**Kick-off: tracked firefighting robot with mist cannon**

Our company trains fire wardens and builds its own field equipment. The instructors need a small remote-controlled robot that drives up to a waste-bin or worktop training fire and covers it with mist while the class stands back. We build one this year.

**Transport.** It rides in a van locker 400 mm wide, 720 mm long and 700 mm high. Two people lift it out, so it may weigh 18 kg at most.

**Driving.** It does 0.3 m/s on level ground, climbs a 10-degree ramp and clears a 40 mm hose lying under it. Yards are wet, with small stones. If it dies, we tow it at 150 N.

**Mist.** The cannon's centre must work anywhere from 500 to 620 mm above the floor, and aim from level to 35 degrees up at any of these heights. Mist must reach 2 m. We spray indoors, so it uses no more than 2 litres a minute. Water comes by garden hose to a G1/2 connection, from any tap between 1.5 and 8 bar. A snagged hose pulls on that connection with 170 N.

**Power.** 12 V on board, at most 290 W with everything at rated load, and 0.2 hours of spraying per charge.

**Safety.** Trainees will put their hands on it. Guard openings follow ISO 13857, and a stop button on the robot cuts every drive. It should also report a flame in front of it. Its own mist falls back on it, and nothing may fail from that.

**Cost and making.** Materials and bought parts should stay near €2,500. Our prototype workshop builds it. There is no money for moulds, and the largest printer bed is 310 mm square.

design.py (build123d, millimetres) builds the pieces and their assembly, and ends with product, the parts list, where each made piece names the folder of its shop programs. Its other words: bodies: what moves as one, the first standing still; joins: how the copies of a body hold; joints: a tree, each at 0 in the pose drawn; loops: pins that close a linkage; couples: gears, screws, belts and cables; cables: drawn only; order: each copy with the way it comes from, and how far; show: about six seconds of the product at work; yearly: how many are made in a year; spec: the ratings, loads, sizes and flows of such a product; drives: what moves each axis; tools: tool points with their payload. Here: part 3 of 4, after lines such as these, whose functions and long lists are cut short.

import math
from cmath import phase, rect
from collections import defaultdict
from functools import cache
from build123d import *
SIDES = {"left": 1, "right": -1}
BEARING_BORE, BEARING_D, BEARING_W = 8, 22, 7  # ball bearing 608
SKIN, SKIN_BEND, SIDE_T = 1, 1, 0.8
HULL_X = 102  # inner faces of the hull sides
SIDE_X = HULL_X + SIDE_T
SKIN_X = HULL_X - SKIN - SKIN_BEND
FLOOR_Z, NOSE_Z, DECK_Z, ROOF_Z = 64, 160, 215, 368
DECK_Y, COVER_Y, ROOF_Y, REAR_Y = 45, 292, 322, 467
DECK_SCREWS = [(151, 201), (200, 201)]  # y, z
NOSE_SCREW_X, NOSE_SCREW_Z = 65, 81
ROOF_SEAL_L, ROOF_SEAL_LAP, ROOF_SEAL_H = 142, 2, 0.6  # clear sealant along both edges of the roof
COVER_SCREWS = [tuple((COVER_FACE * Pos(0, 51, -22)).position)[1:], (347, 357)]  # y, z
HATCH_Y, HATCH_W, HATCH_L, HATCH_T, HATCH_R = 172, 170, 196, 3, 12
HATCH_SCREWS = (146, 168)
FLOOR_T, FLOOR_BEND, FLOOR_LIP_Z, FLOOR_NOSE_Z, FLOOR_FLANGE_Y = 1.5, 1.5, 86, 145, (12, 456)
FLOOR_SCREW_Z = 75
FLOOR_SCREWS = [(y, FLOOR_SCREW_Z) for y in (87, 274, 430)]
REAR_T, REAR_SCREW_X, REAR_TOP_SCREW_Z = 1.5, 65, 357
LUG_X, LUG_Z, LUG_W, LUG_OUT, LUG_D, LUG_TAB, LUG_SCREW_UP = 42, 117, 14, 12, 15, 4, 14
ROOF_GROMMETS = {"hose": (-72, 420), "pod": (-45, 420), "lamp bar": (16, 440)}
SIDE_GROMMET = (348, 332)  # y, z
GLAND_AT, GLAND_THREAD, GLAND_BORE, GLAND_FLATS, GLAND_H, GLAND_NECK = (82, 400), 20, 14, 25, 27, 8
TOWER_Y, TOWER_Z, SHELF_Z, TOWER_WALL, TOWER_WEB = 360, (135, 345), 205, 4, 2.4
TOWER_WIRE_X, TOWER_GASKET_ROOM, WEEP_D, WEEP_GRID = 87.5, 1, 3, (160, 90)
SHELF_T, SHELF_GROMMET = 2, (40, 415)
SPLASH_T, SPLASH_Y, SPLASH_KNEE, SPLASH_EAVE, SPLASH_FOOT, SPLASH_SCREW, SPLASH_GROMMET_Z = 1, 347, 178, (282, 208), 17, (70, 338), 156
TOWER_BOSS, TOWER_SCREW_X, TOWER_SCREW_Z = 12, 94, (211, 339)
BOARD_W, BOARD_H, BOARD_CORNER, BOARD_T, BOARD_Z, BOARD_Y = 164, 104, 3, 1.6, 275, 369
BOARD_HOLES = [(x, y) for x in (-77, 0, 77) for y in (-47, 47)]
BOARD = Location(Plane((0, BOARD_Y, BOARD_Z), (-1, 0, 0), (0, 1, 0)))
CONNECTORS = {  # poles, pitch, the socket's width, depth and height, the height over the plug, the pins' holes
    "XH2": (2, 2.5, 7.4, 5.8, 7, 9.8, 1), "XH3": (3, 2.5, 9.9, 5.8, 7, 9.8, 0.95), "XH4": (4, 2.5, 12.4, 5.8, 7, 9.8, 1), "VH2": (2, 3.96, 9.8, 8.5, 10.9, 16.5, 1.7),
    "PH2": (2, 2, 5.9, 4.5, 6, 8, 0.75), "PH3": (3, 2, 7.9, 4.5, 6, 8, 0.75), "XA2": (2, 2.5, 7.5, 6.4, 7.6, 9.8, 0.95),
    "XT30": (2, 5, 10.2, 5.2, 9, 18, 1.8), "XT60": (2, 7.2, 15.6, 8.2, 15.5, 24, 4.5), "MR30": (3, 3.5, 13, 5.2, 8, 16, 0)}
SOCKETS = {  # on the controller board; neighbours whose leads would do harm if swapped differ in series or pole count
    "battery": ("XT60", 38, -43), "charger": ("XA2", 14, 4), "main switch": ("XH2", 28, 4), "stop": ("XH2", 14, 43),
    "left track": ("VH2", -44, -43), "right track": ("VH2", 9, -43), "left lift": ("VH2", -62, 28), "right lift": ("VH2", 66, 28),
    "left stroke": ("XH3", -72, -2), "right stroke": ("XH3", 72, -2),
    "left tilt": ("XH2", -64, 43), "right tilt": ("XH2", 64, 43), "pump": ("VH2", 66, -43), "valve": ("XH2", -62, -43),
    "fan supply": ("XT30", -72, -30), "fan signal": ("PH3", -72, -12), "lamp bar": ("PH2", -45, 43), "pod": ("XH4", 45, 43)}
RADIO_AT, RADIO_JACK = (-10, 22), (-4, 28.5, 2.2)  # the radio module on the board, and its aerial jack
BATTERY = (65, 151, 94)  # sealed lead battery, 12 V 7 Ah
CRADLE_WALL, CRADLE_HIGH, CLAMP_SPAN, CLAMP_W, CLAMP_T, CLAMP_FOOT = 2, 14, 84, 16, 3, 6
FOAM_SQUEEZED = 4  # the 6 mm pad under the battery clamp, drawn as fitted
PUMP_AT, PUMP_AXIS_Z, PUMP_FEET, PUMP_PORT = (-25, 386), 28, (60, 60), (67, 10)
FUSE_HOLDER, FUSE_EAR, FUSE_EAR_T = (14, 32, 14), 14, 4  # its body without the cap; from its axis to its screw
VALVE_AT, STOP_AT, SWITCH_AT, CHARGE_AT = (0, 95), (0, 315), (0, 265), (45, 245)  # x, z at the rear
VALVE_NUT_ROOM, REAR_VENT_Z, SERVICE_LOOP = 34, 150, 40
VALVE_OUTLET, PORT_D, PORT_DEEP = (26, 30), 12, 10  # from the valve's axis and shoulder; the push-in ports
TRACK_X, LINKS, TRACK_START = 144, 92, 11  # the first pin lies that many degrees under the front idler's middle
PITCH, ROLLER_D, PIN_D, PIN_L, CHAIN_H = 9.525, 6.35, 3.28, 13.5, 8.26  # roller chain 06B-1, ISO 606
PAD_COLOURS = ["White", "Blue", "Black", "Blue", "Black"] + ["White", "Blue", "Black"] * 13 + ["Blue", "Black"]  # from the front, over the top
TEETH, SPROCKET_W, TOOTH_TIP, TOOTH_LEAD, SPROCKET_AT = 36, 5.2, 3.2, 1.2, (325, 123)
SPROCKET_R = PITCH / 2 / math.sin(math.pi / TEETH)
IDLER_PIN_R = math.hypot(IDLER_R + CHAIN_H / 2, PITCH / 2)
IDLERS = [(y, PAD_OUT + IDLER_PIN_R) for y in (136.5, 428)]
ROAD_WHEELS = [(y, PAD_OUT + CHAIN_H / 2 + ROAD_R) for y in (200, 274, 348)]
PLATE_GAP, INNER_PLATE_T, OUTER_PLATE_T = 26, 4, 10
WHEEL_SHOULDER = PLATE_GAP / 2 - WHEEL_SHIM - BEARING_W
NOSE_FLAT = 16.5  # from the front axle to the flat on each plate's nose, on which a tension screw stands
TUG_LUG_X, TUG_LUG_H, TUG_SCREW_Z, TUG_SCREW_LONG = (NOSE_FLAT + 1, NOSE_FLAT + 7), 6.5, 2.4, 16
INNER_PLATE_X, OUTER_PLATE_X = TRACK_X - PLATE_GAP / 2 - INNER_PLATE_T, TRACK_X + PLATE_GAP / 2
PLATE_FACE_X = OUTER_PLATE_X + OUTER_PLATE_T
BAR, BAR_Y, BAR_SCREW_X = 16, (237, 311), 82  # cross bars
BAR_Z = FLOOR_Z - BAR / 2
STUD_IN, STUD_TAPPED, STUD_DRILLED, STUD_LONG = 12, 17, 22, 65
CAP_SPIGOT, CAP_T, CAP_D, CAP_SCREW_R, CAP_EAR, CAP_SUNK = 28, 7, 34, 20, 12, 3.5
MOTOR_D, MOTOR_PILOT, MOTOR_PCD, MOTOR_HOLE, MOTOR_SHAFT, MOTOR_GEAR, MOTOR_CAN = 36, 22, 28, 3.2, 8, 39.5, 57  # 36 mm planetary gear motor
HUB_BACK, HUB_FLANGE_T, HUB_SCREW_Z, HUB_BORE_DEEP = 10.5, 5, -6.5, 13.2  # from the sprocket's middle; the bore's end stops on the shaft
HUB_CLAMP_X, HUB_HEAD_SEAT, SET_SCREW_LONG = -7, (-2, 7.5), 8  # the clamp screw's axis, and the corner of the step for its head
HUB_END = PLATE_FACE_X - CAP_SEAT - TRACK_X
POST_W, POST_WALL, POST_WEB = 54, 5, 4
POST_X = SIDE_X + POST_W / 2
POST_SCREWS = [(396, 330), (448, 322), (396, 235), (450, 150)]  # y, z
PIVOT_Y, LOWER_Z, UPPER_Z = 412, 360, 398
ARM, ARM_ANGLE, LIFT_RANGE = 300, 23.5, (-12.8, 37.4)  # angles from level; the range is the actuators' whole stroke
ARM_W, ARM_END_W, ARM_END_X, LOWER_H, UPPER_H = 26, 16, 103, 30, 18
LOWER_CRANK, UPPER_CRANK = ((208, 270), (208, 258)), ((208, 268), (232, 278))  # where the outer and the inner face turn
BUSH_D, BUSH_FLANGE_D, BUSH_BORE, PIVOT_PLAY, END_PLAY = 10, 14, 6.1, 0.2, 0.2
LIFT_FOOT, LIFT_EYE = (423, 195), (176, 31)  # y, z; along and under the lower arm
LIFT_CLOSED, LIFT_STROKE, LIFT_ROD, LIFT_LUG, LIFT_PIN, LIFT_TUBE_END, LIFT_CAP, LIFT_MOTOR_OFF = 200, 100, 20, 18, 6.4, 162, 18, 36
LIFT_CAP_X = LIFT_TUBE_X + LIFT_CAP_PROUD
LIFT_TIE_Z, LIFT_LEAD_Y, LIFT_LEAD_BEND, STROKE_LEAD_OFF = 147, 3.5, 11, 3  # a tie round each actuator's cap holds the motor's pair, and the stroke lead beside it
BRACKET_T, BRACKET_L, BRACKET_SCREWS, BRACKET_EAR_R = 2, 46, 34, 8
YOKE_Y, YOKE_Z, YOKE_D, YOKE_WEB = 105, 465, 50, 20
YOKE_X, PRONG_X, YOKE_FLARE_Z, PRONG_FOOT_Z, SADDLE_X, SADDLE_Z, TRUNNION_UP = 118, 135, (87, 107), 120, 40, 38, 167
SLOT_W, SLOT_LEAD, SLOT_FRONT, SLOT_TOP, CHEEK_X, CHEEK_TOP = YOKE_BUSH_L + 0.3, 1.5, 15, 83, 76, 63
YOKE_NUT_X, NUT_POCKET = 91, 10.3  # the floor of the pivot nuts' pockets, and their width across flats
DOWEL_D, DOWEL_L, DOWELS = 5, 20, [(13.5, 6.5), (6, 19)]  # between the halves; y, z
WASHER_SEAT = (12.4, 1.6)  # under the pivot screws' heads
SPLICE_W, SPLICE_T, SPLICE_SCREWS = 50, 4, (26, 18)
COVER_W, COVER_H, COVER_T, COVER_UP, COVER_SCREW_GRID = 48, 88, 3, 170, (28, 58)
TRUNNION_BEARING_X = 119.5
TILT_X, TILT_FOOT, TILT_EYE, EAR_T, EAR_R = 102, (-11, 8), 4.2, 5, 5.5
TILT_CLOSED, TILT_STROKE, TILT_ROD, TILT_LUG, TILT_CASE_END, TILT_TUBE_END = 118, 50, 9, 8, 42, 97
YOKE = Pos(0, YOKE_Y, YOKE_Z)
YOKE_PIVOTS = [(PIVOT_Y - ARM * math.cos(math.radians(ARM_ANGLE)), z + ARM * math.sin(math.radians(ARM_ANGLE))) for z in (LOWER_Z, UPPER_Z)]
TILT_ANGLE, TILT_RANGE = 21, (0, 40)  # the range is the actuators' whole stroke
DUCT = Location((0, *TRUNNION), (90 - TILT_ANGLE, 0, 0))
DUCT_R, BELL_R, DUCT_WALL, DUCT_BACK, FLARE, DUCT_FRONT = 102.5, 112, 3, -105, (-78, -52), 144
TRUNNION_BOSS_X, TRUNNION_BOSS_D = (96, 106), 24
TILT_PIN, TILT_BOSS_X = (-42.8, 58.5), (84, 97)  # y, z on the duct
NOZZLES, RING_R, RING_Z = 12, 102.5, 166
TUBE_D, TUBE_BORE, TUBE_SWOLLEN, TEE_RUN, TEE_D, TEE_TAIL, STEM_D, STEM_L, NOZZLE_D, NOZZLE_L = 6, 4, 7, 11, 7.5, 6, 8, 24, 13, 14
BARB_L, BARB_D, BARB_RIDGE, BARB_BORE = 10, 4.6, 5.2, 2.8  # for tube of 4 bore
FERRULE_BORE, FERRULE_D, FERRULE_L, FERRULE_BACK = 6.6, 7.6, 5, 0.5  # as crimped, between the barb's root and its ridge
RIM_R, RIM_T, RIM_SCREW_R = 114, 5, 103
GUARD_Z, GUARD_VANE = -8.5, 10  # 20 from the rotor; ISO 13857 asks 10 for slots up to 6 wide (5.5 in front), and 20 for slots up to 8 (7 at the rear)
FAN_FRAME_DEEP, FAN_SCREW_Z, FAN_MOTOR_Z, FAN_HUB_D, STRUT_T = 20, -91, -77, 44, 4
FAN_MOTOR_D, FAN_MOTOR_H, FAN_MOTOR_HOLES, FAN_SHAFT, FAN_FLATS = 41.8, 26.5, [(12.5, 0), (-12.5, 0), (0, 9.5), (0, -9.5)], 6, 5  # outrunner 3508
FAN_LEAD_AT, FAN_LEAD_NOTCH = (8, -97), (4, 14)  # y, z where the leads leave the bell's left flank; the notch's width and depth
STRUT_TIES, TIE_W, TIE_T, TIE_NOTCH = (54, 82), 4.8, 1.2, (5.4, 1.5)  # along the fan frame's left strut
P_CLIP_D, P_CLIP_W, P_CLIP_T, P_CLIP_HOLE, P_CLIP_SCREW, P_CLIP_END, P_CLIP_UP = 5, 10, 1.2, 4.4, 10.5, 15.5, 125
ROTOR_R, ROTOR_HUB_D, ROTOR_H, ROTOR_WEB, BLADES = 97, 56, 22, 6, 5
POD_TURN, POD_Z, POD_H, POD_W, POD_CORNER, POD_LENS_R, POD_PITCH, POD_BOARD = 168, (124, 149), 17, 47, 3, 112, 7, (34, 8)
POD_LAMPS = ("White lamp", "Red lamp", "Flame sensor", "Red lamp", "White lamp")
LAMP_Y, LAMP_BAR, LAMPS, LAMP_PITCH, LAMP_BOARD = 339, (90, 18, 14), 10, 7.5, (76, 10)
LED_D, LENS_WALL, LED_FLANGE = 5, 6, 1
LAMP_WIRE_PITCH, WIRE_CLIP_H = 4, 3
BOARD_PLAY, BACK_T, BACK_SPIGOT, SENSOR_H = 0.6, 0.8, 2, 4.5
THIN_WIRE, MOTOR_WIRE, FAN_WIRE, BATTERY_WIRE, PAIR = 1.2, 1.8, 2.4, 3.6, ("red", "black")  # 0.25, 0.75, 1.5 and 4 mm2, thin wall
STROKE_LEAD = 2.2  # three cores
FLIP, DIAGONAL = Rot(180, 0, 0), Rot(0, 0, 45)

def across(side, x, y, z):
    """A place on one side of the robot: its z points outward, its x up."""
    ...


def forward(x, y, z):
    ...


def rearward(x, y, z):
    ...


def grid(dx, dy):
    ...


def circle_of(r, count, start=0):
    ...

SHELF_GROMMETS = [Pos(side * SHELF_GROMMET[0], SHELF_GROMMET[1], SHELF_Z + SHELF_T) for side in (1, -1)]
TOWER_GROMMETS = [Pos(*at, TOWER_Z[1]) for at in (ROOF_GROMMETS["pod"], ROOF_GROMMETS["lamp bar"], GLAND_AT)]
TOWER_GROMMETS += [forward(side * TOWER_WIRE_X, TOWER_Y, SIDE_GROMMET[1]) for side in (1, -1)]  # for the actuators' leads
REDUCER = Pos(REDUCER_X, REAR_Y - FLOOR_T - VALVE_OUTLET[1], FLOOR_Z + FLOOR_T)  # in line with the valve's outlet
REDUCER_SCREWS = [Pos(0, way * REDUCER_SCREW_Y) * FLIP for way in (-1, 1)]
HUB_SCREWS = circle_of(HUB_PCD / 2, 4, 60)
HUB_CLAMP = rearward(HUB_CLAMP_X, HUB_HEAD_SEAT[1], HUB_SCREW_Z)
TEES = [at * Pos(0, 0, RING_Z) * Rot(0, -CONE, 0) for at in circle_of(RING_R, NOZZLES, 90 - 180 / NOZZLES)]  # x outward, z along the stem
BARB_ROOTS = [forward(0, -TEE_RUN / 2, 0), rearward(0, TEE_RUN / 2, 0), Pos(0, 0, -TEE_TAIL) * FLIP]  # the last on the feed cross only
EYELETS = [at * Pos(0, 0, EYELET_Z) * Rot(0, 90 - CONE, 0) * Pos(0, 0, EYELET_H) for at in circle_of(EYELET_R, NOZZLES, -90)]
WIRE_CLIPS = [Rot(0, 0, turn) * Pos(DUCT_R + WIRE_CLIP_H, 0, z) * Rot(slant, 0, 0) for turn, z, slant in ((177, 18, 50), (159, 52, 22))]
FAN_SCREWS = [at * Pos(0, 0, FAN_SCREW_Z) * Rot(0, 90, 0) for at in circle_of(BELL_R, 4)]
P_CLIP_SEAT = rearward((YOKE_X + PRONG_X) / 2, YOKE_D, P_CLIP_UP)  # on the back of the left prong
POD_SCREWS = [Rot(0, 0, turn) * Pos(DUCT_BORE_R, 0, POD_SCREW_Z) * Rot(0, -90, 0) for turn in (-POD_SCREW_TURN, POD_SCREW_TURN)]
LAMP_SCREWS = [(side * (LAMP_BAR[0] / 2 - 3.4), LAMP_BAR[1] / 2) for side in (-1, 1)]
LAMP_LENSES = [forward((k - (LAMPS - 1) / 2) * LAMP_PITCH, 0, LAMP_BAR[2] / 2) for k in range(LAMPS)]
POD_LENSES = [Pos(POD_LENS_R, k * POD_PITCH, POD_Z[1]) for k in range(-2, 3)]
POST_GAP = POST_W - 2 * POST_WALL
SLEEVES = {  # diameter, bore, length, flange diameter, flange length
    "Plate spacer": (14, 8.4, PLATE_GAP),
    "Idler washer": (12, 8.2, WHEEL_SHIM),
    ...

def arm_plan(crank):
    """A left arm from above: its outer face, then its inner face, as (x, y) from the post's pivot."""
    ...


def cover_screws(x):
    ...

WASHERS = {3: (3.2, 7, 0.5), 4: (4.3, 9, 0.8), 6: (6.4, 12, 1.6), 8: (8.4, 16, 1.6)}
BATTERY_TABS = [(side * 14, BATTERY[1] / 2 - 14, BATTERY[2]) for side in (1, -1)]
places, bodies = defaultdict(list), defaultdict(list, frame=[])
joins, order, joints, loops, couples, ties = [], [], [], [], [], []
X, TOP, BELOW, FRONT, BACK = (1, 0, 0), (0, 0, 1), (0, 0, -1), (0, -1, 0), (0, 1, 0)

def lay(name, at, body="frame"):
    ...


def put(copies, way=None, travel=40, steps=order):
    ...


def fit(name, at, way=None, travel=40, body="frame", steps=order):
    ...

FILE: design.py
def drive(name, spots, travel=20, body="frame", steps=order, into=None, join="press"):
    """Copies that each go in down their own z."""
    copies, ways = [lay(name, at, body) for at in spots], defaultdict(list)
    for copy, at in zip(copies, spots):
        ways[tuple(round(v, 6) + 0 for v in at.z_axis.direction)].append(copy)
    for way, some in ways.items():
        put(some, way, travel, steps)
    joins.extend([copy, into, join] for copy in copies if into)
    return copies


def bring(name, group, way, travel, steps=order):
    first = not steps
    steps.append({"group": name, "steps": group})
    put([f"@{name}"], None if first else way, travel, steps)


def bearing(at, inner_body, outer_body, way, steps, seat=None):
    inner, outer = put([lay("Bearing inner ring", at, inner_body), lay("Bearing outer ring", at, outer_body)], way, 20, steps)
    if seat:
        joins.append([outer, seat, "press"])
    return inner, outer


def hinge(name, on, moves, at, axis=X, **more):
    joints.append({"name": name, "type": "hinge", "on": on, "moves": moves, "at": tuple(at), "axis": tuple(axis), **more})


def aimed(x, foot, eye):
    """An actuator's place, from its foot toward its eye, and its length."""
    return Location(Plane((x, *foot), X, (0, eye[0] - foot[0], eye[1] - foot[1]))), math.dist(foot, eye)


def track_line(sag):
    """The pins' line as arcs (centre, radius, first angle, last angle): up the front idler, through the slack run, over the sprocket and round the rear idler."""
    front, rear, top = complex(*IDLERS[0]), complex(*IDLERS[1]), complex(*SPROCKET_AT)
    a, b, c = IDLER_PIN_R + sag, SPROCKET_R + sag, abs(top - front)
    leaves = phase(top - front) + math.acos((a * a + c * c - b * b) / (2 * a * c))
    hollow = front + rect(a, leaves)
    meets = phase(hollow - top)
    falls = phase(rear - top) + math.acos((SPROCKET_R - IDLER_PIN_R) / abs(rear - top))
    start = math.radians(180 + TRACK_START)
    return [(front, IDLER_PIN_R, start, leaves), (hollow, sag, leaves + math.pi, meets + math.pi), (top, SPROCKET_R, meets, falls),
            (rear, IDLER_PIN_R, falls, -math.pi / 2), (front, IDLER_PIN_R, 1.5 * math.pi, math.pi / 2)]


@cache
def track_pins():
    """The pins, one pitch apart; the slack run hangs as deep as the closed chain lets it."""
    tight, slack = 600, 70
    for _ in range(26):
        sag = (tight + slack) / 2
        line = [centre + rect(r, a + (b - a) * k / 300) for centre, r, a, b in track_line(sag) for k in range(301)]
        pins = line[:1]
        for p, q in zip(line, line[1:]):
            while abs(q - pins[-1]) >= PITCH and len(pins) <= LINKS:
                way = (q - p) / abs(q - p)
                last = (pins[-1] - p) / way
                pins.append(p + way * (last.real + math.sqrt(PITCH ** 2 - last.imag ** 2)))
        tight, slack = (sag, slack) if pins[-1].imag > pins[0].imag else (tight, sag)
    return pins[:LINKS]


def track_links():
    """Each link's middle and slope; the even ones are outer links."""
    pins = track_pins()
    return [((p + q) / 2, math.degrees(phase(q - p))) for p, q in zip(pins, pins[1:] + pins[:1])]


def outer_link_places():
    return [Location((0, middle.real, middle.imag), (turn, 0, 0)) for middle, turn in track_links()[::2]]

def lay_hull():
    top, group = FLOOR_Z + FLOOR_T, []
    floor = fit("Floor", Pos(), steps=group)
    for side in (-1, 1):
        drive("Clinch nut M3", [across(side, HULL_X - FLOOR_T, *at) * FLIP for at in FLOOR_SCREWS]
              + [rearward(side * NOSE_SCREW_X, SKIN + FLOOR_T, NOSE_SCREW_Z), forward(side * REAR_SCREW_X, REAR_Y - FLOOR_T, FLOOR_SCREW_Z)], 10, steps=group, into=floor)
        drive("Clinch nut M4", [rearward(side * LUG_X, SKIN + FLOOR_T, LUG_Z + LUG_SCREW_UP), Pos(side * CLAMP_SPAN / 2, HATCH_Y, FLOOR_Z) * FLIP], 10, steps=group, into=floor)
    drive("Clinch nut M4", [Pos(*PUMP_AT, FLOOR_Z) * at * FLIP for at in grid(*PUMP_FEET)], 10, steps=group, into=floor)
    order.extend(group)
    put([lay("Cross bar", Pos(0, y, BAR_Z)) for y in BAR_Y], BELOW)
    drive("Floor screw", [Pos(side * BAR_SCREW_X, y, top) for side in (-1, 1) for y in BAR_Y])
    fit("Water valve", VALVE, FRONT)
    drive("Valve nut", [VALVE * Pos(0, 0, FLOOR_T)], 30)
    drive("Strainer", [VALVE * Pos(0, 0, 7)], 30)
    order.append({"put": [lay("Pressure reducer", REDUCER)], "path": [(PORT_DEEP + 2, 0, 0), (0, 0, 80)]})  # it is pushed onto the valve's stub of tube
    drive("Black screw", [REDUCER * at * Pos(0, 0, FLOOR_T) for at in REDUCER_SCREWS])
    fit("Pump", Pos(*PUMP_AT, top), TOP, 100)
    drive("Pump screw", [Pos(*PUMP_AT, top + 7) * at for at in grid(*PUMP_FEET)], 60)
    group, feet = [], [Pos(side * SPLASH_SCREW[0], SPLASH_SCREW[1], top) for side in (-1, 1)]
    guard = fit("Splash guard", Pos(), steps=group)
    drive("Clinch nut M3", [at * Pos(0, 0, SPLASH_T) for at in feet], 10, steps=group, into=guard)
    drive("Guard grommet", [rearward(0, SPLASH_Y, SPLASH_GROMMET_Z)], steps=group, into=guard, join="snap")
    bring("splash guard", group, TOP, 100)
    drive("Skin screw", [at * Pos(0, 0, -FLOOR_T) * FLIP for at in feet])
    for side in (1, -1):
        wall = fit("Hull side", Pos(side * (HULL_X + SIDE_T / 2), 0, 0), (side, 0, 0))
        drive("Skin screw", [across(side, SIDE_X, *at) for at in FLOOR_SCREWS])
        drive("Side grommet", [across(side, SIDE_X, *SIDE_GROMMET)], into=wall, join="snap")
    group = []
    tower = fit("Tower frame", Pos(), steps=group)
    drive("Insert M3", [BOARD * Pos(at) for at in BOARD_HOLES] + [rearward(side * TOWER_SCREW_X, REAR_Y, z) for side in (-1, 1) for z in TOWER_SCREW_Z], 120, steps=group, into=tower)
    drive("Shelf grommet", SHELF_GROMMETS, steps=group, into=tower, join="snap")
    drive("Tower grommet", TOWER_GROMMETS, steps=group, into=tower, join="snap")
    joins.append([fit("Tower gasket", Pos(), BACK, 20, steps=group), tower, "glue"])
    bring("tower", group, BACK, 130)
    for hand, side in SIDES.items():
        group = []
        post = fit(f"{hand.title()} post", Pos(side * POST_X, 0, 0), steps=group)
        drive("Insert M4", [across(side, SIDE_X, *at) * FLIP for at in POST_SCREWS], steps=group, into=post)
        bring(f"{hand} post", group, (side, 0, 0), 40)
        seats = [across(side, HULL_X - TOWER_WALL, *at) * FLIP for at in POST_SCREWS]
        drive("Washer M4", seats)
        drive("Frame screw", [at * Pos(0, 0, WASHERS[4][2]) for at in seats])


def lay_wheel(name, piece, side, at):
    centre, out, group = across(side, TRACK_X, *at), (side, 0, 0), []
    wheel = fit(piece, centre, body=name, steps=group)
    for face in (centre * FLIP, centre):
        way = face.z_axis.direction
        bearing(face * Pos(0, 0, WHEEL_SHOULDER), "frame", name, way, group, wheel)
        if piece == "Road wheel":
            fit("Axle bush", face * Pos(0, 0, PLATE_GAP / 2) * FLIP, way, steps=group)
        elif at == IDLERS[0]:
            fit("Chain tug", Location(Plane(centre.position + way * PLATE_GAP / 2, FRONT, way)), way, steps=group)
        else:
            fit("Idler washer", face * Pos(0, 0, PLATE_GAP / 2) * FLIP, way, steps=group)
        if piece == "Idler" and face is not centre:
            fit("Idler spacer", centre * Pos(0, 0, -SLEEVES["Idler spacer"][2] / 2), out, steps=group)
    bring(name, group, out, 60)
    hinge(name, "frame", name, centre.position)
    return name, wheel


def lay_track(hand, side):
    out, body, pins = (side, 0, 0), f"{hand} sprocket", track_pins()
    seated = min(pins, key=lambda p: abs(p - complex(*SPROCKET_AT) - SPROCKET_R * 1j)) - complex(*SPROCKET_AT)
    axle = Location(Plane((side * TRACK_X, *SPROCKET_AT), (0, seated.real, seated.imag), out))
    motor, group = across(side, INNER_PLATE_X, *SPROCKET_AT), []
    fit("Inner track plate", Pos(side * (INNER_PLATE_X + INNER_PLATE_T / 2), 0, 0), steps=group)
    _, shaft = put([lay("Gear motor", motor), lay("Gear motor shaft", axle * Pos(0, 0, INNER_PLATE_X - TRACK_X), body)], (-side, 0, 0), 40, group)
    drive("Motor screw", [motor * Pos(0, 0, INNER_PLATE_T) * at for at in circle_of(MOTOR_PCD / 2, 4, 45)], 30, steps=group)
    drive("Stud", [across(side, INNER_PLATE_X - STUD_IN + STUD_LONG, y, BAR_Z) for y in BAR_Y], 60)
    bring(f"{hand} drive", group, out, 170)
    group = []
    hub = fit("Sprocket hub", axle, body=body, steps=group)
    inner, _ = bearing(axle * Pos(0, 0, HUB_END - BEARING_W), body, "frame", out, group)
    joins.append([inner, hub, "press"])
    sprocket = fit("Sprocket", axle, (-side, 0, 0), body=body, steps=group)
    drive("Frame screw", [axle * at * Pos(0, 0, -SPROCKET_W / 2) * FLIP for at in HUB_SCREWS], 30, body, group)
    bring(body, group, out, 60)
    drive("Clamp screw", [axle * HUB_CLAMP], 60, body)
    joins.append([hub, shaft, "clamp"])
    drive("Set screw", [axle * across(1, MOTOR_SHAFT / 2 - 1 + SET_SCREW_LONG, 0, HUB_SCREW_Z)], 20, body)
    wheels = [lay_wheel(f"{hand} {where} idler", "Idler", side, at) for where, at in zip(("front", "rear"), IDLERS)]
    wheels += [lay_wheel(f"{hand} road wheel {k}", "Road wheel", side, at) for k, at in enumerate(ROAD_WHEELS, 1)]
    drive("Plate spacer", [across(side, OUTER_PLATE_X - PLATE_GAP, y, BAR_Z) for y in BAR_Y], 60)
    fit("Outer track plate", Pos(side * (OUTER_PLATE_X + OUTER_PLATE_T / 2), 0, 0), out)
    studs, washer = [(y, BAR_Z) for y in BAR_Y], WASHERS[8][2]
    drive("Washer M8", [across(side, PLATE_FACE_X, *at) for at in studs + IDLERS])
    drive("Lock nut M8", [across(side, PLATE_FACE_X + washer, *at) for at in studs])
    drive("Idler bolt", [across(side, PLATE_FACE_X + washer, *at) for at in IDLERS], 70)
    drive("Tension screw", [tug * across(1, NOSE_FLAT + TUG_SCREW_LONG, 0, TUG_SCREW_Z) for tug in places["Chain tug"][-2:]])  # with thread locker; its key passes between two pads
    for name, lift in (("Washer M8", 0), ("Lock nut M8", washer)):  # tightened to 12 N m
        drive(name, [across(side, INNER_PLATE_X - lift, *at) * FLIP for at in IDLERS], 14)
    drive("Axle screw", [across(side, PLATE_FACE_X, *at) for at in ROAD_WHEELS], 70)
    drive("Lock nut M5", [across(side, INNER_PLATE_X, *at) * FLIP for at in ROAD_WHEELS])
    seat = across(side, PLATE_FACE_X, *SPROCKET_AT)
    fit("Bearing cap", seat, out, 30)  # it is tightened last, where the bearing puts it
    for name, lift in (("Washer M3", 0), ("Cap screw", WASHERS[3][2])):
        drive(name, [seat * at * Pos(0, 0, CAP_T - CAP_SUNK + lift) for at in circle_of(CAP_SCREW_R, 3)])
    hinge(f"{hand} track", "frame", body, axle.position)
    middle = Pos(side * TRACK_X, 0, 0)
    chain = lay("Roller chain", middle)
    order.append({"put": [chain], "in_place": "wound"})  # laid on and riveted endless; the tension screws set its sag
    for colour, at in zip(PAD_COLOURS, outer_link_places()):  # each is staked as its link is turned through the free run
        drive(f"{colour} track pad", [middle * at], 12, into=chain, join="stake")
    couples.extend({"follows": name, "drive": f"{hand} track", "between": [wheel, sprocket], "belt": chain} for name, wheel in wheels)


def arm_place(side, z):
    return Location((side * POST_X, PIVOT_Y, z), (-ARM_ANGLE, 0, 0))


def crank_tie(crank, along):
    """The middle, the turn and the width of a left arm, that far along its crank."""
    (x0, turn0), (x1, turn1) = [(a[0] + (b[0] - a[0]) * (along + a[1]) / (a[1] - b[1]), math.atan2(b[0] - a[0], a[1] - b[1])) for _, a, b, _ in arm_plan(crank)]
    return (x0 + x1) / 2, math.degrees(turn0 + turn1) / 2, round((x0 - x1) * math.cos(turn0) + 0.15, 1)


LOWER_TIES, UPPER_TIES = (112, 240), (144, 236)  # along the arms
ARM_TIES = {  # each tie, and its turn: the bundle lies at +x or, at 180, at -x
    "left lower arm": [("Lower arm tie", 0), ("Lower crank tie", 0)], "right lower arm": [("Lower arm tie", 180), ("Lower crank tie", 180)],
    "left upper arm": [("Upper arm tie", 180), ("Upper crank tie", 180)], "right upper arm": [("Hose tie", 0), ("Upper crank tie", 0)]}


def tie_places(side, z, crank, alongs):
    x, turn, _ = crank_tie(crank, alongs[1])
    return [arm_place(side, z) * Pos(0, -alongs[0]), arm_place(side, z) * Pos(side * x, -alongs[1]) * Rot(0, 0, side * turn)]


def post_bolt(side, at):
    inner, outer, washer = POST_X - POST_W / 2, POST_X + POST_W / 2, WASHERS[6][2]
    drive("Washer M6", [across(side, inner, *at) * FLIP, across(side, outer, *at)])
    drive("Pivot bolt", [across(side, inner - washer, *at) * FLIP], 76)
    drive("Pivot nut", [across(side, outer + washer, *at)])


def lay_boom(hand, side):
    x, lower, upper = side * POST_X, f"{hand} lower arm", f"{hand} upper arm"
    bracket = arm_place(side, LOWER_Z) * Pos(0, -LIFT_EYE[0], -LIFT_EYE[1])
    eye = tuple(bracket.position)[1:]
    foot, long = aimed(x, LIFT_FOOT, eye)
    case, rod = f"{hand} lift case", f"{hand} lift rod"
    put([lay("Actuator spacer", across(side, POST_X, *LIFT_FOOT) * face * Pos(0, 0, -POST_GAP / 2)) for face in (Pos(), FLIP)], TOP, 240)
    _, cap, _ = put([lay("Lift actuator", foot, case), lay("Lift actuator cap", foot, case), lay("Lift rod", foot * Pos(0, 0, long), rod)], foot.z_axis.direction, 350)
    ties.append(lay("Actuator tie", foot * Pos(0, 0, LIFT_TIE_Z) * Rot(0, 90 + 90 * side, 0), case))
    joins.append([ties[-1], cap, "tie"])
    post_bolt(side, LIFT_FOOT)  # its lock nut is only run up, so that the actuator's lug keeps its end play
    drive("Rod bush", [across(side, POST_X - ARM_W / 2 + BRACKET_T, *eye)], 60, lower)
    for body, z, crank, alongs in ((lower, LOWER_Z, LOWER_CRANK, LOWER_TIES), (upper, UPPER_Z, UPPER_CRANK, UPPER_TIES)):
        group = []
        arm = fit(body.capitalize(), arm_place(side, z) * DIAGONAL.inverse(), body=body, steps=group)
        if body == lower:
            screws = [bracket * Pos(0, way * BRACKET_SCREWS / 2, LIFT_EYE[1] - LOWER_H / 2) * FLIP for way in (-1, 1)]
            drive("Insert M4", screws, 20, body, group, arm)
            fit("Rod bracket", bracket, -bracket.z_axis.direction, 40, body, group)
            drive("Bracket screw", [at * Pos(0, 0, BRACKET_T) for at in screws], 40, body, group)
        for face in (Pos(), FLIP):
            at = across(side, POST_X, PIVOT_Y, z) * face * Pos(0, 0, -POST_GAP / 2)
            fit("Arm bush", at, -at.z_axis.direction, steps=group)
        bring(body, group, TOP, 120)
        post_bolt(side, (PIVOT_Y, z))
        for (name, turn), at in zip(ARM_TIES[body], tie_places(side, z, crank, alongs)):
            ties.append(lay(name, at * Rot(0, 0, turn), body))
            joins.append([ties[-1], arm, "tie"])
    drive("Rod bolt", [across(side, POST_X - ARM_W / 2, *eye) * FLIP], 45, lower)
    drive("Lock nut M5", [across(side, POST_X + ARM_W / 2, *eye)], 20, lower)
    hinge("lift" if side > 0 else lower, "frame", lower, (x, PIVOT_Y, LOWER_Z), (-1, 0, 0), **({"range": LIFT_TRAVEL} if side > 0 else {}))
    hinge(upper, "frame", upper, (x, PIVOT_Y, UPPER_Z), (-1, 0, 0))
    hinge(case, "frame", case, foot.position)
    joints.append({"name": rod, "type": "slide", "on": case, "moves": rod, "at": (x, *eye), "axis": tuple(foot.z_axis.direction),
                   "range": [LIFT_CLOSED - long, LIFT_CLOSED + LIFT_STROKE - long]})
    loops.append({"between": [rod, lower], "at": (x, *eye), "axis": X})
    loops.append({"between": [upper, "yoke"], "at": (side * ARM_END_X, *YOKE_PIVOTS[1]), "axis": X})


def lay_yoke():
    group, splice = [], YOKE * forward(0, 0, SADDLE_Z / 2)
    for hand, side in SIDES.items():
        own = []
        half = fit(f"{hand.title()} yoke half", YOKE, body="yoke", steps=own)
        drive("Insert M4", [splice * at for at in grid(*SPLICE_SCREWS) if at.position.X * side > 0], 20, "yoke", own, half)
        drive("Insert M3", [prong(side) * at for at in cover_screws(PRONG_X)[:2]], 20, "yoke", own, half)
        drive("Lock nut M6", [across(side, YOKE_NUT_X, *at) * FLIP for at in YOKE_PIVOTS], 25, "yoke", own)
        if side > 0:
            drive("Yoke dowel", [YOKE * across(-1, -DOWEL_L / 2, *at) for at in DOWELS], 20, "yoke", own)
            drive("Insert M4", [YOKE * P_CLIP_SEAT], 20, "yoke", own, half)
        bring(f"{hand} yoke half", own, (side, 0, 0), 30, group)
        drive("Yoke bush", [across(side, ARM_END_X - SLOT_W / 2, *at) for at in YOKE_PIVOTS], 30, "yoke")
    fit("Splice plate", splice, FRONT, 30, "yoke", group)
    drive("Splice screw", [splice * at * Pos(0, 0, SPLICE_T) for at in grid(*SPLICE_SCREWS)], 30, "yoke", group)
    bring("yoke", group, FRONT, 160)
    for name, x in (("Washer M6", YOKE_X - WASHER_SEAT[1]), ("Yoke screw", YOKE_X)):
        drive(name, [across(side, x, *at) for side in (1, -1) for at in YOKE_PIVOTS], 50, "yoke")
    hinge("yoke", "left lower arm", "yoke", (ARM_END_X, *YOKE_PIVOTS[0]))
    loops.append({"between": ["right lower arm", "yoke"], "at": (-ARM_END_X, *YOKE_PIVOTS[0]), "axis": X})


def prong(side):
    """Carries the left prong's cap and screws to either side."""
    return YOKE * Pos(0, YOKE_D / 2) * Rot(0, 0, 90 - 90 * side) * Pos(0, -YOKE_D / 2)


def lay_lamps(housing, board, back, deep, at, centre, lenses, names, body):
    """A lamp board with its lenses, pushed into its housing from behind and shut in."""
    inner, outer, seat = [], [], Pos(0, 0, -LENS_WALL - LED_FLANGE)
    shell = fit(housing, at, body=body, steps=outer)
    plate = fit(board, at * centre * seat * Pos(0, 0, -BOARD_T), body=body, steps=inner)
    lamps = put([lay(name, at * lens * seat, body) for name, lens in zip(names, lenses)], (at * centre).z_axis.direction, 15, inner)
    joins.extend([lamp, other, how] for lamp in lamps for other, how in ((plate, "solder"), (shell, "glue")))
    bring(board.lower(), inner, -(at * centre).z_axis.direction, 40, outer)
    joins.append([fit(back, at * centre * Pos(0, 0, -deep), -(at * centre).z_axis.direction, 20, body, outer), shell, "glue"])
    return outer


def lay_cannon():
    ahead, group, fan = DUCT.z_axis.direction, [], []
    duct = fit("Duct", DUCT, body="duct", steps=group)
    drive("Insert M3", [DUCT * across(side, TILT_BOSS_X[1], *TILT_PIN) for side in (1, -1)], 30, "duct", group, duct)
    for side in (1, -1):
        out, inside = (side, 0, 0), DUCT * across(side, TRUNNION_BOSS_X[0], 0, 0) * FLIP
        fit("Trunnion spacer", DUCT * across(side, TRUNNION_BOSS_X[1], 0, 0), out, 30, "duct", group)
        bearing(DUCT * across(side, TRUNNION_BEARING_X, 0, 0), "duct", "yoke", out, group)
        drive("Trunnion bolt", [DUCT * across(side, TRUNNION_BEARING_X + BEARING_W, 0, 0)], 60, "duct", group)
        drive("Washer M8", [inside], 20, "duct", group)
        drive("Lock nut M8", [inside * Pos(0, 0, WASHERS[8][2])], 20, "duct", group)
    pod = DUCT * Rot(0, 0, POD_TURN)
    lamps = lay_lamps("Pod", "Pod board", "Pod back", POD_Z[1] - POD_Z[0], pod, POD_LENSES[2] * Rot(0, 0, 90), POD_LENSES, POD_LAMPS, "duct")
    bring("pod", lamps, pod.x_axis.direction, 50, group)
    drive("Pod screw", [pod * at * Pos(0, 0, 0.03) for at in POD_SCREWS], 20, "duct", group)
    for at in WIRE_CLIPS:
        joins.append([fit("Wire clip", DUCT * at, (DUCT * at).x_axis.direction, 40, "duct", group), duct, "glue"])
    joins.append([fit("Fan guard", DUCT * Pos(0, 0, GUARD_Z), -ahead, 120, "duct", group), duct, "glue"])
    frame, motor = fit("Fan frame", DUCT, body="duct", steps=fan), DUCT * Pos(0, 0, FAN_MOTOR_Z)
    rim_screws = [DUCT * at * Pos(0, 0, DUCT_BACK) * FLIP for at in circle_of(RIM_SCREW_R, 4)]
    drive("Insert M3", [DUCT * at * Pos(0, 0, -DUCT_WALL - 0.15) for at in FAN_SCREWS] + rim_screws, 15, "duct", fan, frame)
    put([lay("Fan stator", motor, "duct"), lay("Fan bell", motor, "fan")], ahead, 40, fan)
    drive("Black screw", [motor * Pos(*at, -5) * FLIP for at in FAN_MOTOR_HOLES], 40, "duct", fan)
    grips = [lay("Strut tie", DUCT * Pos(x, 0, DUCT_BACK + (FAN_FRAME_DEEP + TIE_NOTCH[1]) / 2) * Rot(0, 0, 90) * FLIP, "duct") for x in STRUT_TIES]
    fan.append({"put": grips, "in_place": "tied"})
    joins.extend([grip, frame, "tie"] for grip in grips)
    fit("Rotor", motor * Pos(0, 0, FAN_MOTOR_H), ahead, 40, "fan", fan)
    drive("Lock nut M6", [motor * Pos(0, 0, FAN_MOTOR_H + ROTOR_WEB)], 30, "fan", fan)
    bring("fan", fan, -ahead, 100, group)
    drive("Bell screw", [DUCT * at for at in FAN_SCREWS], 20, "duct", group)
    fit("Rear rim", DUCT * Pos(0, 0, DUCT_BACK), -ahead, 30, "duct", group)
    drive("Rim screw", [at * Pos(0, 0, RIM_T) for at in rim_screws], 20, "duct", group)
    collar = fit("Collar", DUCT, ahead, 40, "duct", group)
    joins.append([collar, duct, "glue"])
    tees = [fit("Nozzle tee" if k else "Feed cross", DUCT * at, (DUCT * at).x_axis.direction, 30, "duct", group) for k, at in enumerate(TEES)]
    tubes = [lay("Ring tube", DUCT * at * Pos(0, 0, RING_Z), "duct") for at in circle_of(0, NOZZLES, 90 - 180 / NOZZLES)]
    for k, at in enumerate(TEES):
        ferrules = drive("Ferrule", [DUCT * at * root * Pos(0, 0, FERRULE_BACK) for root in BARB_ROOTS[:2 + (k == 0)]], BARB_L, "duct", group)
        joins.extend([ferrule, tube, "crimp"] for ferrule, tube in zip(ferrules, (tubes[k - 1], tubes[k])))
    group.append({"put": tubes, "in_place": "threaded"})  # tubes and tees are pushed together into a ring and crimped before it is clipped on
    for k, tee in enumerate(tees):
        joins.extend([[tee, collar, "snap"], [tubes[k], tee, "press"], [tubes[k - 1], tee, "press"]])
    drive("Nozzle", [DUCT * at * Pos(0, 0, STEM_L) for at in TEES], 20, "duct", group)
    drive("Keeper screw", [DUCT * EYELETS[0]], 20, "duct", group)  # it sits in the lowest eyelet and clamps nothing
    bring("cannon", group, TOP, 200)
    for name, lift in (("Lead clip", 0), ("Washer M4", 2 * P_CLIP_T), ("Bracket screw", 2 * P_CLIP_T + WASHERS[4][2])):
        drive(name, [YOKE * P_CLIP_SEAT * Pos(0, 0, lift)], 20, "yoke")
    hinge("tilt", "yoke", "duct", DUCT.position, (-1, 0, 0), range=TILT_TRAVEL)
    hinge("fan", "duct", "fan", motor.position, ahead)


def lay_tilt(hand, side):
    group, x = [], side * TILT_X
    cap = fit("Trunnion cap", prong(side), body="yoke", steps=group)
    drive("Insert M3", [prong(side) * at for at in cover_screws(PRONG_X)[2:]], 20, "yoke", group, cap)
    bring(f"{hand} trunnion cap", group, TOP, 180)
    fit("Trunnion cover", YOKE * across(side, PRONG_X, YOKE_D / 2, COVER_UP), (side, 0, 0), 50, "yoke")
    drive("Black screw", [prong(side) * at for at in cover_screws(PRONG_X + COVER_T)], 50, "yoke")
    pin, eye = (YOKE_Y + TILT_FOOT[0], YOKE_Z + TILT_FOOT[1]), tuple((DUCT * Pos(0, *TILT_PIN)).position)[1:]
    foot, long = aimed(x, pin, eye)
    case, rod = f"{hand} tilt case", f"{hand} tilt rod"
    group = []
    put([lay(name, foot, case) for name in ("Tilt gear case", "Tilt tube", "Tilt wiper")] + [lay(name, foot * Pos(0, 0, long), rod) for name in ("Tilt rod", "Tilt rod end")], steps=group)
    fit("Eye bush", across(side, TILT_BOSS_X[1], *eye), (-side, 0, 0), 20, "duct", group)
    bring(f"{hand} tilt actuator", group, FRONT, 220)
    drive("Tilt foot screw", [across(side, TILT_X + TILT_LUG / 2 + 0.3 + EAR_T, *pin)], 40, "yoke")
    drive("Lock nut M4", [across(side, TILT_X - TILT_LUG / 2 - 0.3 - EAR_T, *pin) * FLIP], 15, "yoke")
    drive("Tilt eye screw", [across(side, TILT_X + TILT_LUG / 2 + END_PLAY, *eye)], 40, "duct")
    hinge(case, "yoke", case, foot.position)
    joints.append({"name": rod, "type": "slide", "on": case, "moves": rod, "at": (x, *eye), "axis": tuple(foot.z_axis.direction),
                   "range": [TILT_CLOSED - long, TILT_CLOSED + TILT_STROKE - long]})
    loops.append({"between": [rod, "duct"], "at": (x, *eye), "axis": X})


def on_rear(at, inside=False):
    return rearward(at[0], REAR_Y + REAR_T * (not inside), at[1])


SPEED_CONTROLLER = across(1, HULL_X - TOWER_WALL, 420, 285) * FLIP
BATTERY_AT = Pos(0, HATCH_Y, FLOOR_Z + FLOOR_T + CRADLE_WALL)
FUSE_AT = BATTERY_AT * Pos(0, 0, BATTERY[2] + FOAM_SQUEEZED + CLAMP_FOOT)
VALVE = rearward(VALVE_AT[0], REAR_Y - FLOOR_T, VALVE_AT[1]) * Rot(0, 0, -90)  # coil up, outlet to the left
PHASE_SOCKET = SPEED_CONTROLLER * across(1, 22.5, 0, 4.5) * Rot(0, 0, 90)
AERIAL = across(1, SIDE_X, 480, 385) * FLIP  # on the left post's wing, outside the steel

def lay_covers():
    group, seats = [], [(kind, BOARD * Pos(u, v, BOARD_T)) for kind, u, v in SOCKETS.values()]
    board = fit("Controller board", BOARD, steps=group)
    sockets = put([lay(f"Socket {kind}", at) for kind, at in seats], BACK, 30, group)
    bring("controller", group, BACK, 160)
    drive("Skin screw", [BOARD * Pos(*at, BOARD_T) for at in BOARD_HOLES], 160)
    for socket, plug in zip(sockets, put([lay(f"Plug {kind}", at) for kind, at in seats], BACK, 160)):
        joins.extend([[socket, board, "solder"], [plug, socket, "press"]])  # plugs hold by their contacts and latches, and pull off by hand
    group = []
    unit = fit("Speed controller", SPEED_CONTROLLER, steps=group)
    socket, = drive("Socket MR30", [PHASE_SOCKET], steps=group, into=unit, join="solder")
    bring("speed controller", group, BACK, 80)
    joins.append([unit, "Tower frame-1", "glue"])  # double-sided foam tape
    phases = lay("Plug MR30", PHASE_SOCKET)
    order.append({"put": [phases], "path": [(0, 0, 8), (-15, 0, 0), (0, 80, 0)]})
    joins.append([phases, socket, "press"])
    group = []
    cover = fit("Vented cover", Pos(), steps=group)
    drive("Clinch nut M3", [across(side, HULL_X - SKIN, *at) * FLIP for side in (-1, 1) for at in COVER_SCREWS]
          + [forward(side * REAR_SCREW_X, REAR_Y - SKIN, REAR_TOP_SCREW_Z) for side in (-1, 1)], 10, steps=group, into=cover)
    drive("Roof grommet", [Pos(*at, ROOF_Z) for at in ROOF_GROMMETS.values()], steps=group, into=cover, join="snap")
    drive("Cable gland", [Pos(*GLAND_AT, ROOF_Z)], steps=group)
    drive("Gland nut", [Pos(*GLAND_AT, ROOF_Z - SKIN) * FLIP * Rot(0, 0, 30)], steps=group)
    lamps = lay_lamps("Lamp bar", "Lamp board", "Lamp back", LAMP_BAR[1], Pos(0, LAMP_Y, ROOF_Z), forward(0, 0, LAMP_BAR[2] / 2), LAMP_LENSES, ["Blue lamp"] * LAMPS, "frame")
    bring("lamp bar", lamps, TOP, 30, group)
    drive("Lamp screw", [Pos(x, LAMP_Y + y, ROOF_Z - SKIN) * FLIP for x, y in LAMP_SCREWS], steps=group)
    order.extend([{"group": "vented cover", "steps": group}, {"put": ["@vented cover"], "path": [(0, 0, 22), (0, -480, 0)]}])
    drive("Skin screw", [across(side, SIDE_X, *at) for side in (-1, 1) for at in COVER_SCREWS])
    beads = [lay("Roof seal", Pos(0, REAR_Y - ROOF_SEAL_L / 2) * Rot(0, 0, turn)) for turn in (0, 180)]
    order.append({"put": beads, "in_place": "poured"})
    joins.extend([bead, cover, "glue"] for bead in beads)
    drive("Aerial", [AERIAL], into="Left post-1", join="glue")

    group = []
    panel = fit("Rear panel", Pos(0, REAR_Y, 0), steps=group)
    put([lay("Stop button", on_rear(STOP_AT)), lay("Stop head", on_rear(STOP_AT), "stop head")], BACK, 70, group)
    drive("Charge socket", [on_rear(CHARGE_AT)], 70, steps=group)
    drive("Main switch", [on_rear(SWITCH_AT)], 70, steps=group, into=panel, join="snap")
    for name, at in (("Stop nut", STOP_AT), ("Socket nut", CHARGE_AT)):
        drive(name, [on_rear(at, True) * FLIP], 50, steps=group)
    bring("rear panel", group, BACK, 70)
    drive("Skin screw", [on_rear((side * x, z)) for side in (-1, 1) for x, levels in ((REAR_SCREW_X, (FLOOR_SCREW_Z, REAR_TOP_SCREW_Z)), (TOWER_SCREW_X, TOWER_SCREW_Z)) for z in levels])
    joints.append({"name": "stop", "type": "slide", "on": "frame", "moves": "stop head", "at": tuple(on_rear(STOP_AT).position), "axis": FRONT, "range": [0, 4],
                   "holds_by": ["Stop button-1", "Stop head-1"]})

    group, hatch = [], Pos(0, HATCH_Y, DECK_Z)
    deck = fit("Deck", Pos(), steps=group)
    drive("Clinch nut M3", [across(side, HULL_X - SKIN, *at) * FLIP for side in (-1, 1) for at in DECK_SCREWS], 10, steps=group, into=deck)
    drive("Closed nut", [hatch * at * Pos(0, 0, -SKIN) * FLIP for at in grid(*HATCH_SCREWS)], 10, steps=group, into=deck)
    for hand, side in SIDES.items():
        own, root = [], rearward(side * LUG_X, 0, LUG_Z)
        drive("Insert M4", [root], steps=own, into=fit("Tow lug", Pos(root.position), steps=own))
        bring(f"{hand} tow lug", own, FRONT, 30, group)
        drive("Washer M4", [root * Pos(0, 0, SKIN)], steps=group)
        drive("Bracket screw", [root * Pos(0, 0, SKIN + WASHERS[4][2])], steps=group)
    bring("deck", group, FRONT, 380)
    nose = [forward(side * NOSE_SCREW_X, 0, NOSE_SCREW_Z) for side in (-1, 1)]
    drive("Washer M3", nose)
    drive("Skin screw", [across(side, SIDE_X, *at) for side in (-1, 1) for at in DECK_SCREWS] + [at * Pos(0, 0, WASHERS[3][2]) for at in nose])
    beads = [lay(name, Pos(side * (SKIN_X + SIDE_X) / 2, 0, 0)) for name in ("Nose seal", "Deck seal") for side in (-1, 1)]
    order.append({"put": beads, "in_place": "poured"})
    joins.extend([bead, deck, "glue"] for bead in beads)
    for hand, side in SIDES.items():
        x, body = side * LUG_X, f"{hand} shackle"
        drive("Lug screw", [forward(x, -LUG_TAB, LUG_Z + LUG_SCREW_UP)], 90)
        pin = Pos(x, -LUG_OUT, LUG_Z) * Rot(0, 0, 90 + 90 * side)
        fit("Shackle", pin, FRONT, 90, body)
        fit("Shackle pin", pin, (-side, 0, 0), 28, body)
        hinge(body, "frame", body, pin.position, (-1, 0, 0), range=[0, 120], slack=True)
    fit("Battery cradle", BATTERY_AT * Pos(0, 0, -CRADLE_WALL), TOP, 160)
    fit("Battery", BATTERY_AT, TOP, 160)
    clamp = BATTERY_AT * Pos(0, 0, CRADLE_HIGH - CRADLE_WALL)
    group = []
    strap = fit("Battery clamp", clamp, steps=group)
    joins.append([fit("Battery pad", BATTERY_AT * Pos(0, 0, BATTERY[2]), BELOW, 100, steps=group), strap, "glue"])
    bring("battery clamp", group, TOP, 160)
    drive("Battery screw", [clamp * Pos(side * CLAMP_SPAN / 2, 0, CLAMP_FOOT) for side in (-1, 1)], 160)
    fit("Fuse holder", FUSE_AT, TOP, 60)
    drive("Fuse screw", [FUSE_AT * Pos(0, 0, FUSE_EAR_T)], 60)
    group = []
    lid = fit("Hatch", hatch, steps=group)
    joins.append([fit("Hatch gasket", hatch, BELOW, 20, steps=group), lid, "glue"])
    bring("hatch", group, TOP, 30)
    drive("Black screw", [hatch * at * Pos(0, 0, HATCH_T) for at in grid(*HATCH_SCREWS)])


LIFT_TRAVEL, TILT_TRAVEL = [a - ARM_ANGLE for a in LIFT_RANGE], [a - TILT_ANGLE for a in TILT_RANGE]
lay_hull()
for hand, side in SIDES.items():
    lay_track(hand, side)
for hand, side in SIDES.items():
    lay_boom(hand, side)
lay_yoke()
lay_cannon()
for hand, side in SIDES.items():
    lay_tilt(hand, side)
order.append({"put": ties, "in_place": "tied"})
lay_covers()


# Wires and water tubes

def stop(body, point, way=None, spread=None, frame=Pos()):
    """A point of a run, with the run's direction and the step from core to core where these are fixed."""
    turn = Rot(frame.orientation)
    return [(body, (frame * Pos(point)).position, way and (turn * Pos(way)).position.normalized(), spread and (turn * Pos(spread)).position)]


def via(body, *points, frame=Pos()):
    return [stop(body, point, frame=frame)[0] for point in points]


def plug(name, pole=0, apart=1):
    kind, u, v = SOCKETS[name]
    pitch, top = CONNECTORS[kind][1], CONNECTORS[kind][5]
    return stop("frame", (u + pole * pitch / 2, v, BOARD_T + top), TOP, (apart * pitch, 0, 0), BOARD)


def run(d, colours, stops):
    """One cable for each colour, side by side."""
    legs = [(b[1] - a[1]).normalized() for a, b in zip(stops, stops[1:])]
    rows, step = [], Vector(X)
    for k, (body, point, way, spread) in enumerate(stops):
        way = way or (legs[k - 1] + legs[k]).normalized()
        step = (step - way * step.dot(way) + Vector(0, 1e-6, 0)).normalized() * d
        if spread:
            step = -spread if k and spread.dot(step) < 0 else spread
        rows.append((body, point, way, step))
    for k, colour in enumerate(colours):
        aside = k - (len(colours) - 1) / 2
        cables.append({"d": d, "finish": f"{colour} plastic", "through": [[body, tuple(point + step * aside), tuple(way)] for body, point, way, step in rows]})


def to_panel(name, loop, at, deep, pitch):
    """From a plug to the rear panel, with one turn of slack: the panel comes 130 away while its leads are plugged."""
    x, y, z = loop
    turn = [(x + i * SERVICE_LOOP / 2, y + 4 * k, z + j * SERVICE_LOOP / 2) for k, (i, j) in enumerate(((1, 1), (1, -1), (-1, -1), (-1, 1)))]
    return plug(name) + via("frame", *turn) + stop("frame", (at[0], REAR_Y + REAR_T - deep, at[1]), BACK, (pitch, 0, 0))


def through_roof(name, aside=0):
    x, y = ROOF_GROMMETS[name]
    return stop("frame", (x, y + aside, ROOF_Z), TOP)


def drip_loop(name):
    """The wires dip under their plug before they rise to the roof, so that no drop runs to the board."""
    x, y = ROOF_GROMMETS[name]
    return plug(name) + via("frame", (x, y - 28, 312), (x, y - 13, 304), (x, y - 2, 322)) + stop("frame", (x, y, TOWER_Z[1]), TOP) + through_roof(name)


def through_shelf(side, x, y):
    return stop("frame", (x, y, -SHELF_T / 2), BELOW, frame=SHELF_GROMMETS[side < 0])


def through_guard(x, up):
    return stop("frame", (x, SPLASH_Y, SPLASH_GROMMET_Z + up), FRONT)


def into_pocket(body, back, board, middle, spread):
    return [stop(body, (middle, 0, z), TOP, spread, places[name][0])[0] for name, z in ((back, -BACK_T - 1), (board, 0))]


def through_side(side, up, d):
    y, z = SIDE_GROMMET
    return stop("frame", (side * TOWER_WIRE_X, TOWER_Y + 2, z + up), FRONT, (d, 0, 0)) + stop("frame", (side * HULL_X, y, z + up), (side, 0, 0), (0, d, 0))


def under_tie(body, tie, out, d, up=0):
    """Under a cable tie, that far beside the arm's middle, and on toward the yoke."""
    return stop(body, (out, 0, up), FRONT, (0, 0, d), tie)


def wire_side(hand, side):
    lower, case = f"{hand} lower arm", f"{hand} lift case"
    lift, tilt = places["Lift actuator"][side < 0], places["Tilt gear case"][side < 0]
    terminal = INNER_PLATE_X - MOTOR_GEAR - MOTOR_CAN - 6
    run(MOTOR_WIRE, PAIR, plug(f"{hand} track") + through_shelf(side, 3, -5) + via("frame", (side * 26, 392, 162)) + through_guard(side * 4, -4)
        + stop("frame", (side * 8, SPROCKET_AT[0], SPROCKET_AT[1] + 14), BELOW, (0, 14, 0)) + stop("frame", (side * terminal, *SPROCKET_AT), (side, 0, 0), (0, 24, 0)))
    for name, d, colours, inside, off in (("lift", MOTOR_WIRE, PAIR, (78, 398, 312), 0), ("stroke", STROKE_LEAD, ["white"], (84, 404, 300), STROKE_LEAD_OFF)):
        tied = lift * Pos(-side * (LIFT_CAP_X + d / 2), LIFT_LEAD_Y, LIFT_TIE_Z)
        run(d, colours, plug(f"{hand} {name}") + via("frame", (side * inside[0], *inside[1:]), (side * 88, 386, 326 + off)) + through_side(side, off - 3.5, d)
            + stop("frame", (side * 111, 338, 328 + off), FRONT, (0, 0, d))
            + [stop("frame", (side * 107, y - off, z), None, (0, d, 0))[0] for y, z in ((312, 313 + off), (294, 284))]
            + stop("frame", (side * 110, 292 - off, 258), BELOW, (0, d, 0)) + stop("frame", (side * 114, 302, 247 - off), (side * 2, 5, 0), (0, 0, d))
            + stop(case, (side * 118, 312 + off, 258), TOP, (0, d, 0)) + stop(case, (side * 112, 307 + off, 302), TOP, (0, d, 0))
            + stop(case, (-side / 2, -LIFT_LEAD_BEND, TIE_W / 2 + LIFT_LEAD_BEND - off), BACK, (0, 0, d), tied)
            + [stop(case, (0, -off, way * TIE_W / 2), BELOW, (0, d, 0), tied)[0] for way in (1, -1)]
            + stop(case, (-side * 17, 14 - off, 35), BELOW, (0, d, 0), lift))
    rear_tie, front_tie = tie_places(side, LOWER_Z, LOWER_CRANK, LOWER_TIES)  # the pair slides under them, and draws its slack from the loop between
    run(THIN_WIRE, PAIR, plug(f"{hand} tilt") + via("frame", (side * 75, 395, 325), (side * 87, 381, 334)) + through_side(side, 3, THIN_WIRE)
        + via("frame", (side * 112, 349, 331)) + via(lower, (side * 138, 352, 334), (side * 156, 351, 368), (side * 147, 338, 400))
        + under_tie(lower, rear_tie, side * (ARM_W / 2 + 1), THIN_WIRE, 11) + via(lower, (side * 146, 285, 438), (side * 145, 222, 448))
        + under_tie(lower, front_tie, side * (crank_tie(LOWER_CRANK, LOWER_TIES[1])[2] / 2 + 1), THIN_WIRE, -3)
        + via("yoke", (side * 120, 157, 452), (side * 107, 124, 455), (side * TILT_X, 95, 462)) + stop(f"{hand} tilt case", (0, -7, 8), TOP, (THIN_WIRE, 0, 0), tilt))


def wire_hull():
    minus, plus = [stop("frame", (x, y, z + 6), BELOW, frame=BATTERY_AT) for x, y, z in BATTERY_TABS]
    fused, live = [stop("frame", (-FUSE_EAR, way * FUSE_HOLDER[1] / 2, FUSE_HOLDER[2] / 2), BACK, frame=FUSE_AT) for way in (-1, 1)]
    run(BATTERY_WIRE, ["black"], plug("battery", -1) + through_shelf(-1, 3, 2) + via("frame", (-26, 398, 170)) + through_guard(2, 3) + via("frame", (8, 258, 188)) + minus)
    run(BATTERY_WIRE, ["red"], plug("battery", 1) + through_shelf(-1, -2, 2) + via("frame", (-31, 397, 170)) + through_guard(-2, 3) + via("frame", (-34, 260, 172))
        + stop("frame", (-FUSE_EAR - 30, -FUSE_HOLDER[1] / 2, FUSE_HOLDER[2] / 2), FRONT, frame=FUSE_AT)
        + stop("frame", (-FUSE_EAR - 15, -FUSE_HOLDER[1] / 2 - 15, FUSE_HOLDER[2] / 2), X, frame=FUSE_AT) + fused)
    run(BATTERY_WIRE, ["red"], live + stop("frame", (-FUSE_EAR, 46, 11), BACK, frame=FUSE_AT) + plus)
    run(THIN_WIRE, PAIR, to_panel("charger", (44, 420, 258), CHARGE_AT, 13, 5))
    run(THIN_WIRE, ["red", "red"], to_panel("main switch", (-24, 422, 258), SWITCH_AT, 17, 7))
    run(THIN_WIRE, ["yellow", "yellow"], to_panel("stop", (-16, 398, 296), STOP_AT, 34, 8))
    run(THIN_WIRE, PAIR, plug("valve") + through_shelf(1, 2, 4) + via("frame", (20, 430, 168), (-24, 439, 150), (-38, 439, 130)) + stop("frame", (-26, 21, -26), FRONT, (12, 0, 0), VALVE))
    run(MOTOR_WIRE, ["black", "red"], plug("pump") + through_shelf(-1, -4, -4) + via("frame", (-62, 402, 168), (-88, 390, 140))
        + stop("frame", (-67.5, 0, PUMP_AXIS_Z + 14), BELOW, (0, 16, 0), places["Pump"][0]))
    run(FAN_WIRE, ["black", "red"], plug("fan supply") + via("frame", (83, 412, 243)) + stop("frame", (-22.5, 4, 4.5), X, (0, 8, 0), SPEED_CONTROLLER))
    run(THIN_WIRE, ["black", "white"], plug("fan signal", apart=2) + via("frame", (83, 402, 252)) + stop("frame", (-22.5, -7, 4.5), X, (0, 2, 0), SPEED_CONTROLLER))
    run(THIN_WIRE, PAIR, drip_loop("lamp bar") + via("frame", (15, 424, 384), (9, 385, 378))
        + into_pocket("frame", "Lamp back", "Lamp board", LAMP_PITCH, (0, LAMP_WIRE_PITCH, 0)))
    run(THIN_WIRE, ["grey"], stop("frame", (*RADIO_JACK[:2], BOARD_T + RADIO_JACK[2]), TOP, frame=BOARD) + via("frame", (12, 392, 298), (24, 428, 298), (19, 443, 330))
        + through_roof("lamp bar", 3.5) + via("frame", (32, 447, 382), (80, 455, 380)) + stop("frame", (0, -16, 1.2), (0, 2, -1), frame=AERIAL))


def wire_cannon():
    left, right = [tie_places(side, UPPER_Z, UPPER_CRANK, UPPER_TIES) for side in (1, -1)]
    half, (y, z), beside = ARM_W / 2, FAN_LEAD_AT, FAN_WIRE / 2 + 0.1
    inward, stacked, clip = (-1, 0, 0), (0, 0, FAN_WIRE), YOKE * P_CLIP_SEAT * Pos(-P_CLIP_SCREW, 0, P_CLIP_D / 2 + P_CLIP_T)
    pitch, top = CONNECTORS["MR30"][1], CONNECTORS["MR30"][5]
    run(FAN_WIRE, ["black"] * 3, stop("frame", (0, 0, top), TOP, (pitch, 0, 0), PHASE_SOCKET)
        + [stop("frame", (*GLAND_AT, ROOF_Z + up), TOP)[0] for up in (TOWER_Z[1] - ROOF_Z, -GLAND_NECK, GLAND_H)] + via("frame", (88, 388, 420))
        + stop("left upper arm", (-half - 5, 55, 0), None, stacked, left[0]) + under_tie("left upper arm", left[0], -half - beside, FAN_WIRE)
        + via("left upper arm", (113, 257, 476), (127, 259, 493), (152, 240, 538)) + via("yoke", (150, 190, 563))  # outside the bell, one bow takes up the lift and the next the tilt
        + [stop("yoke", (0, way * P_CLIP_W / 2, 0), BACK, (P_CLIP_D / 4, 0, 0), clip)[0] for way in (-1, 1)] + via("yoke", (137, 168, 622))
        + via("duct", (135, 22, -62), frame=DUCT) + stop("duct", (130, 13, -87), None, (FAN_WIRE, 0, 0), DUCT)
        + [stop("duct", (x, y, z), inward, stacked, DUCT)[0] for x in (BELL_R + 2, RIM_SCREW_R - 5)]
        + [stop("duct", (x, STRUT_T / 2 + beside, z), inward, stacked, DUCT)[0] for x in (STRUT_TIES[1] + TIE_W / 2, STRUT_TIES[0] - TIE_W / 2)]
        + stop("duct", (36, 6.5, -86), (-1, 0, 1), (1.2, 1.7, 1.2), DUCT)
        + [stop("duct", (x, 5, FAN_MOTOR_Z + 2), inward, (0, FAN_WIRE, 0), DUCT)[0] for x in (FAN_HUB_D / 2, 16)])
    run(THIN_WIRE, ["red", "yellow", "black", "orange"], drip_loop("pod") + via("frame", (-62, 392, 396))
        + stop("right upper arm", (half + 4, 49, -2), None, (0, 0, THIN_WIRE), right[0]) + under_tie("right upper arm", right[0], half + 0.8, THIN_WIRE)
        + via("right upper arm", (half + 3, -70, 0), frame=right[0]) + under_tie("right upper arm", right[1], crank_tie(UPPER_CRANK, UPPER_TIES[1])[2] / 2 + 1, THIN_WIRE)
        + via("right upper arm", (-100, 174, 516)) + via("yoke", (-111, 189, 551), (-111, 149, 589)) + via("duct", (-111, -25, 1), frame=DUCT)
        + [stop("duct", (0, 0, 0), TOP, (0, THIN_WIRE, 0), DUCT * at)[0] for at in WIRE_CLIPS] + into_pocket("duct", "Pod back", "Pod board", 0, (POD_PITCH, 0, 0)))
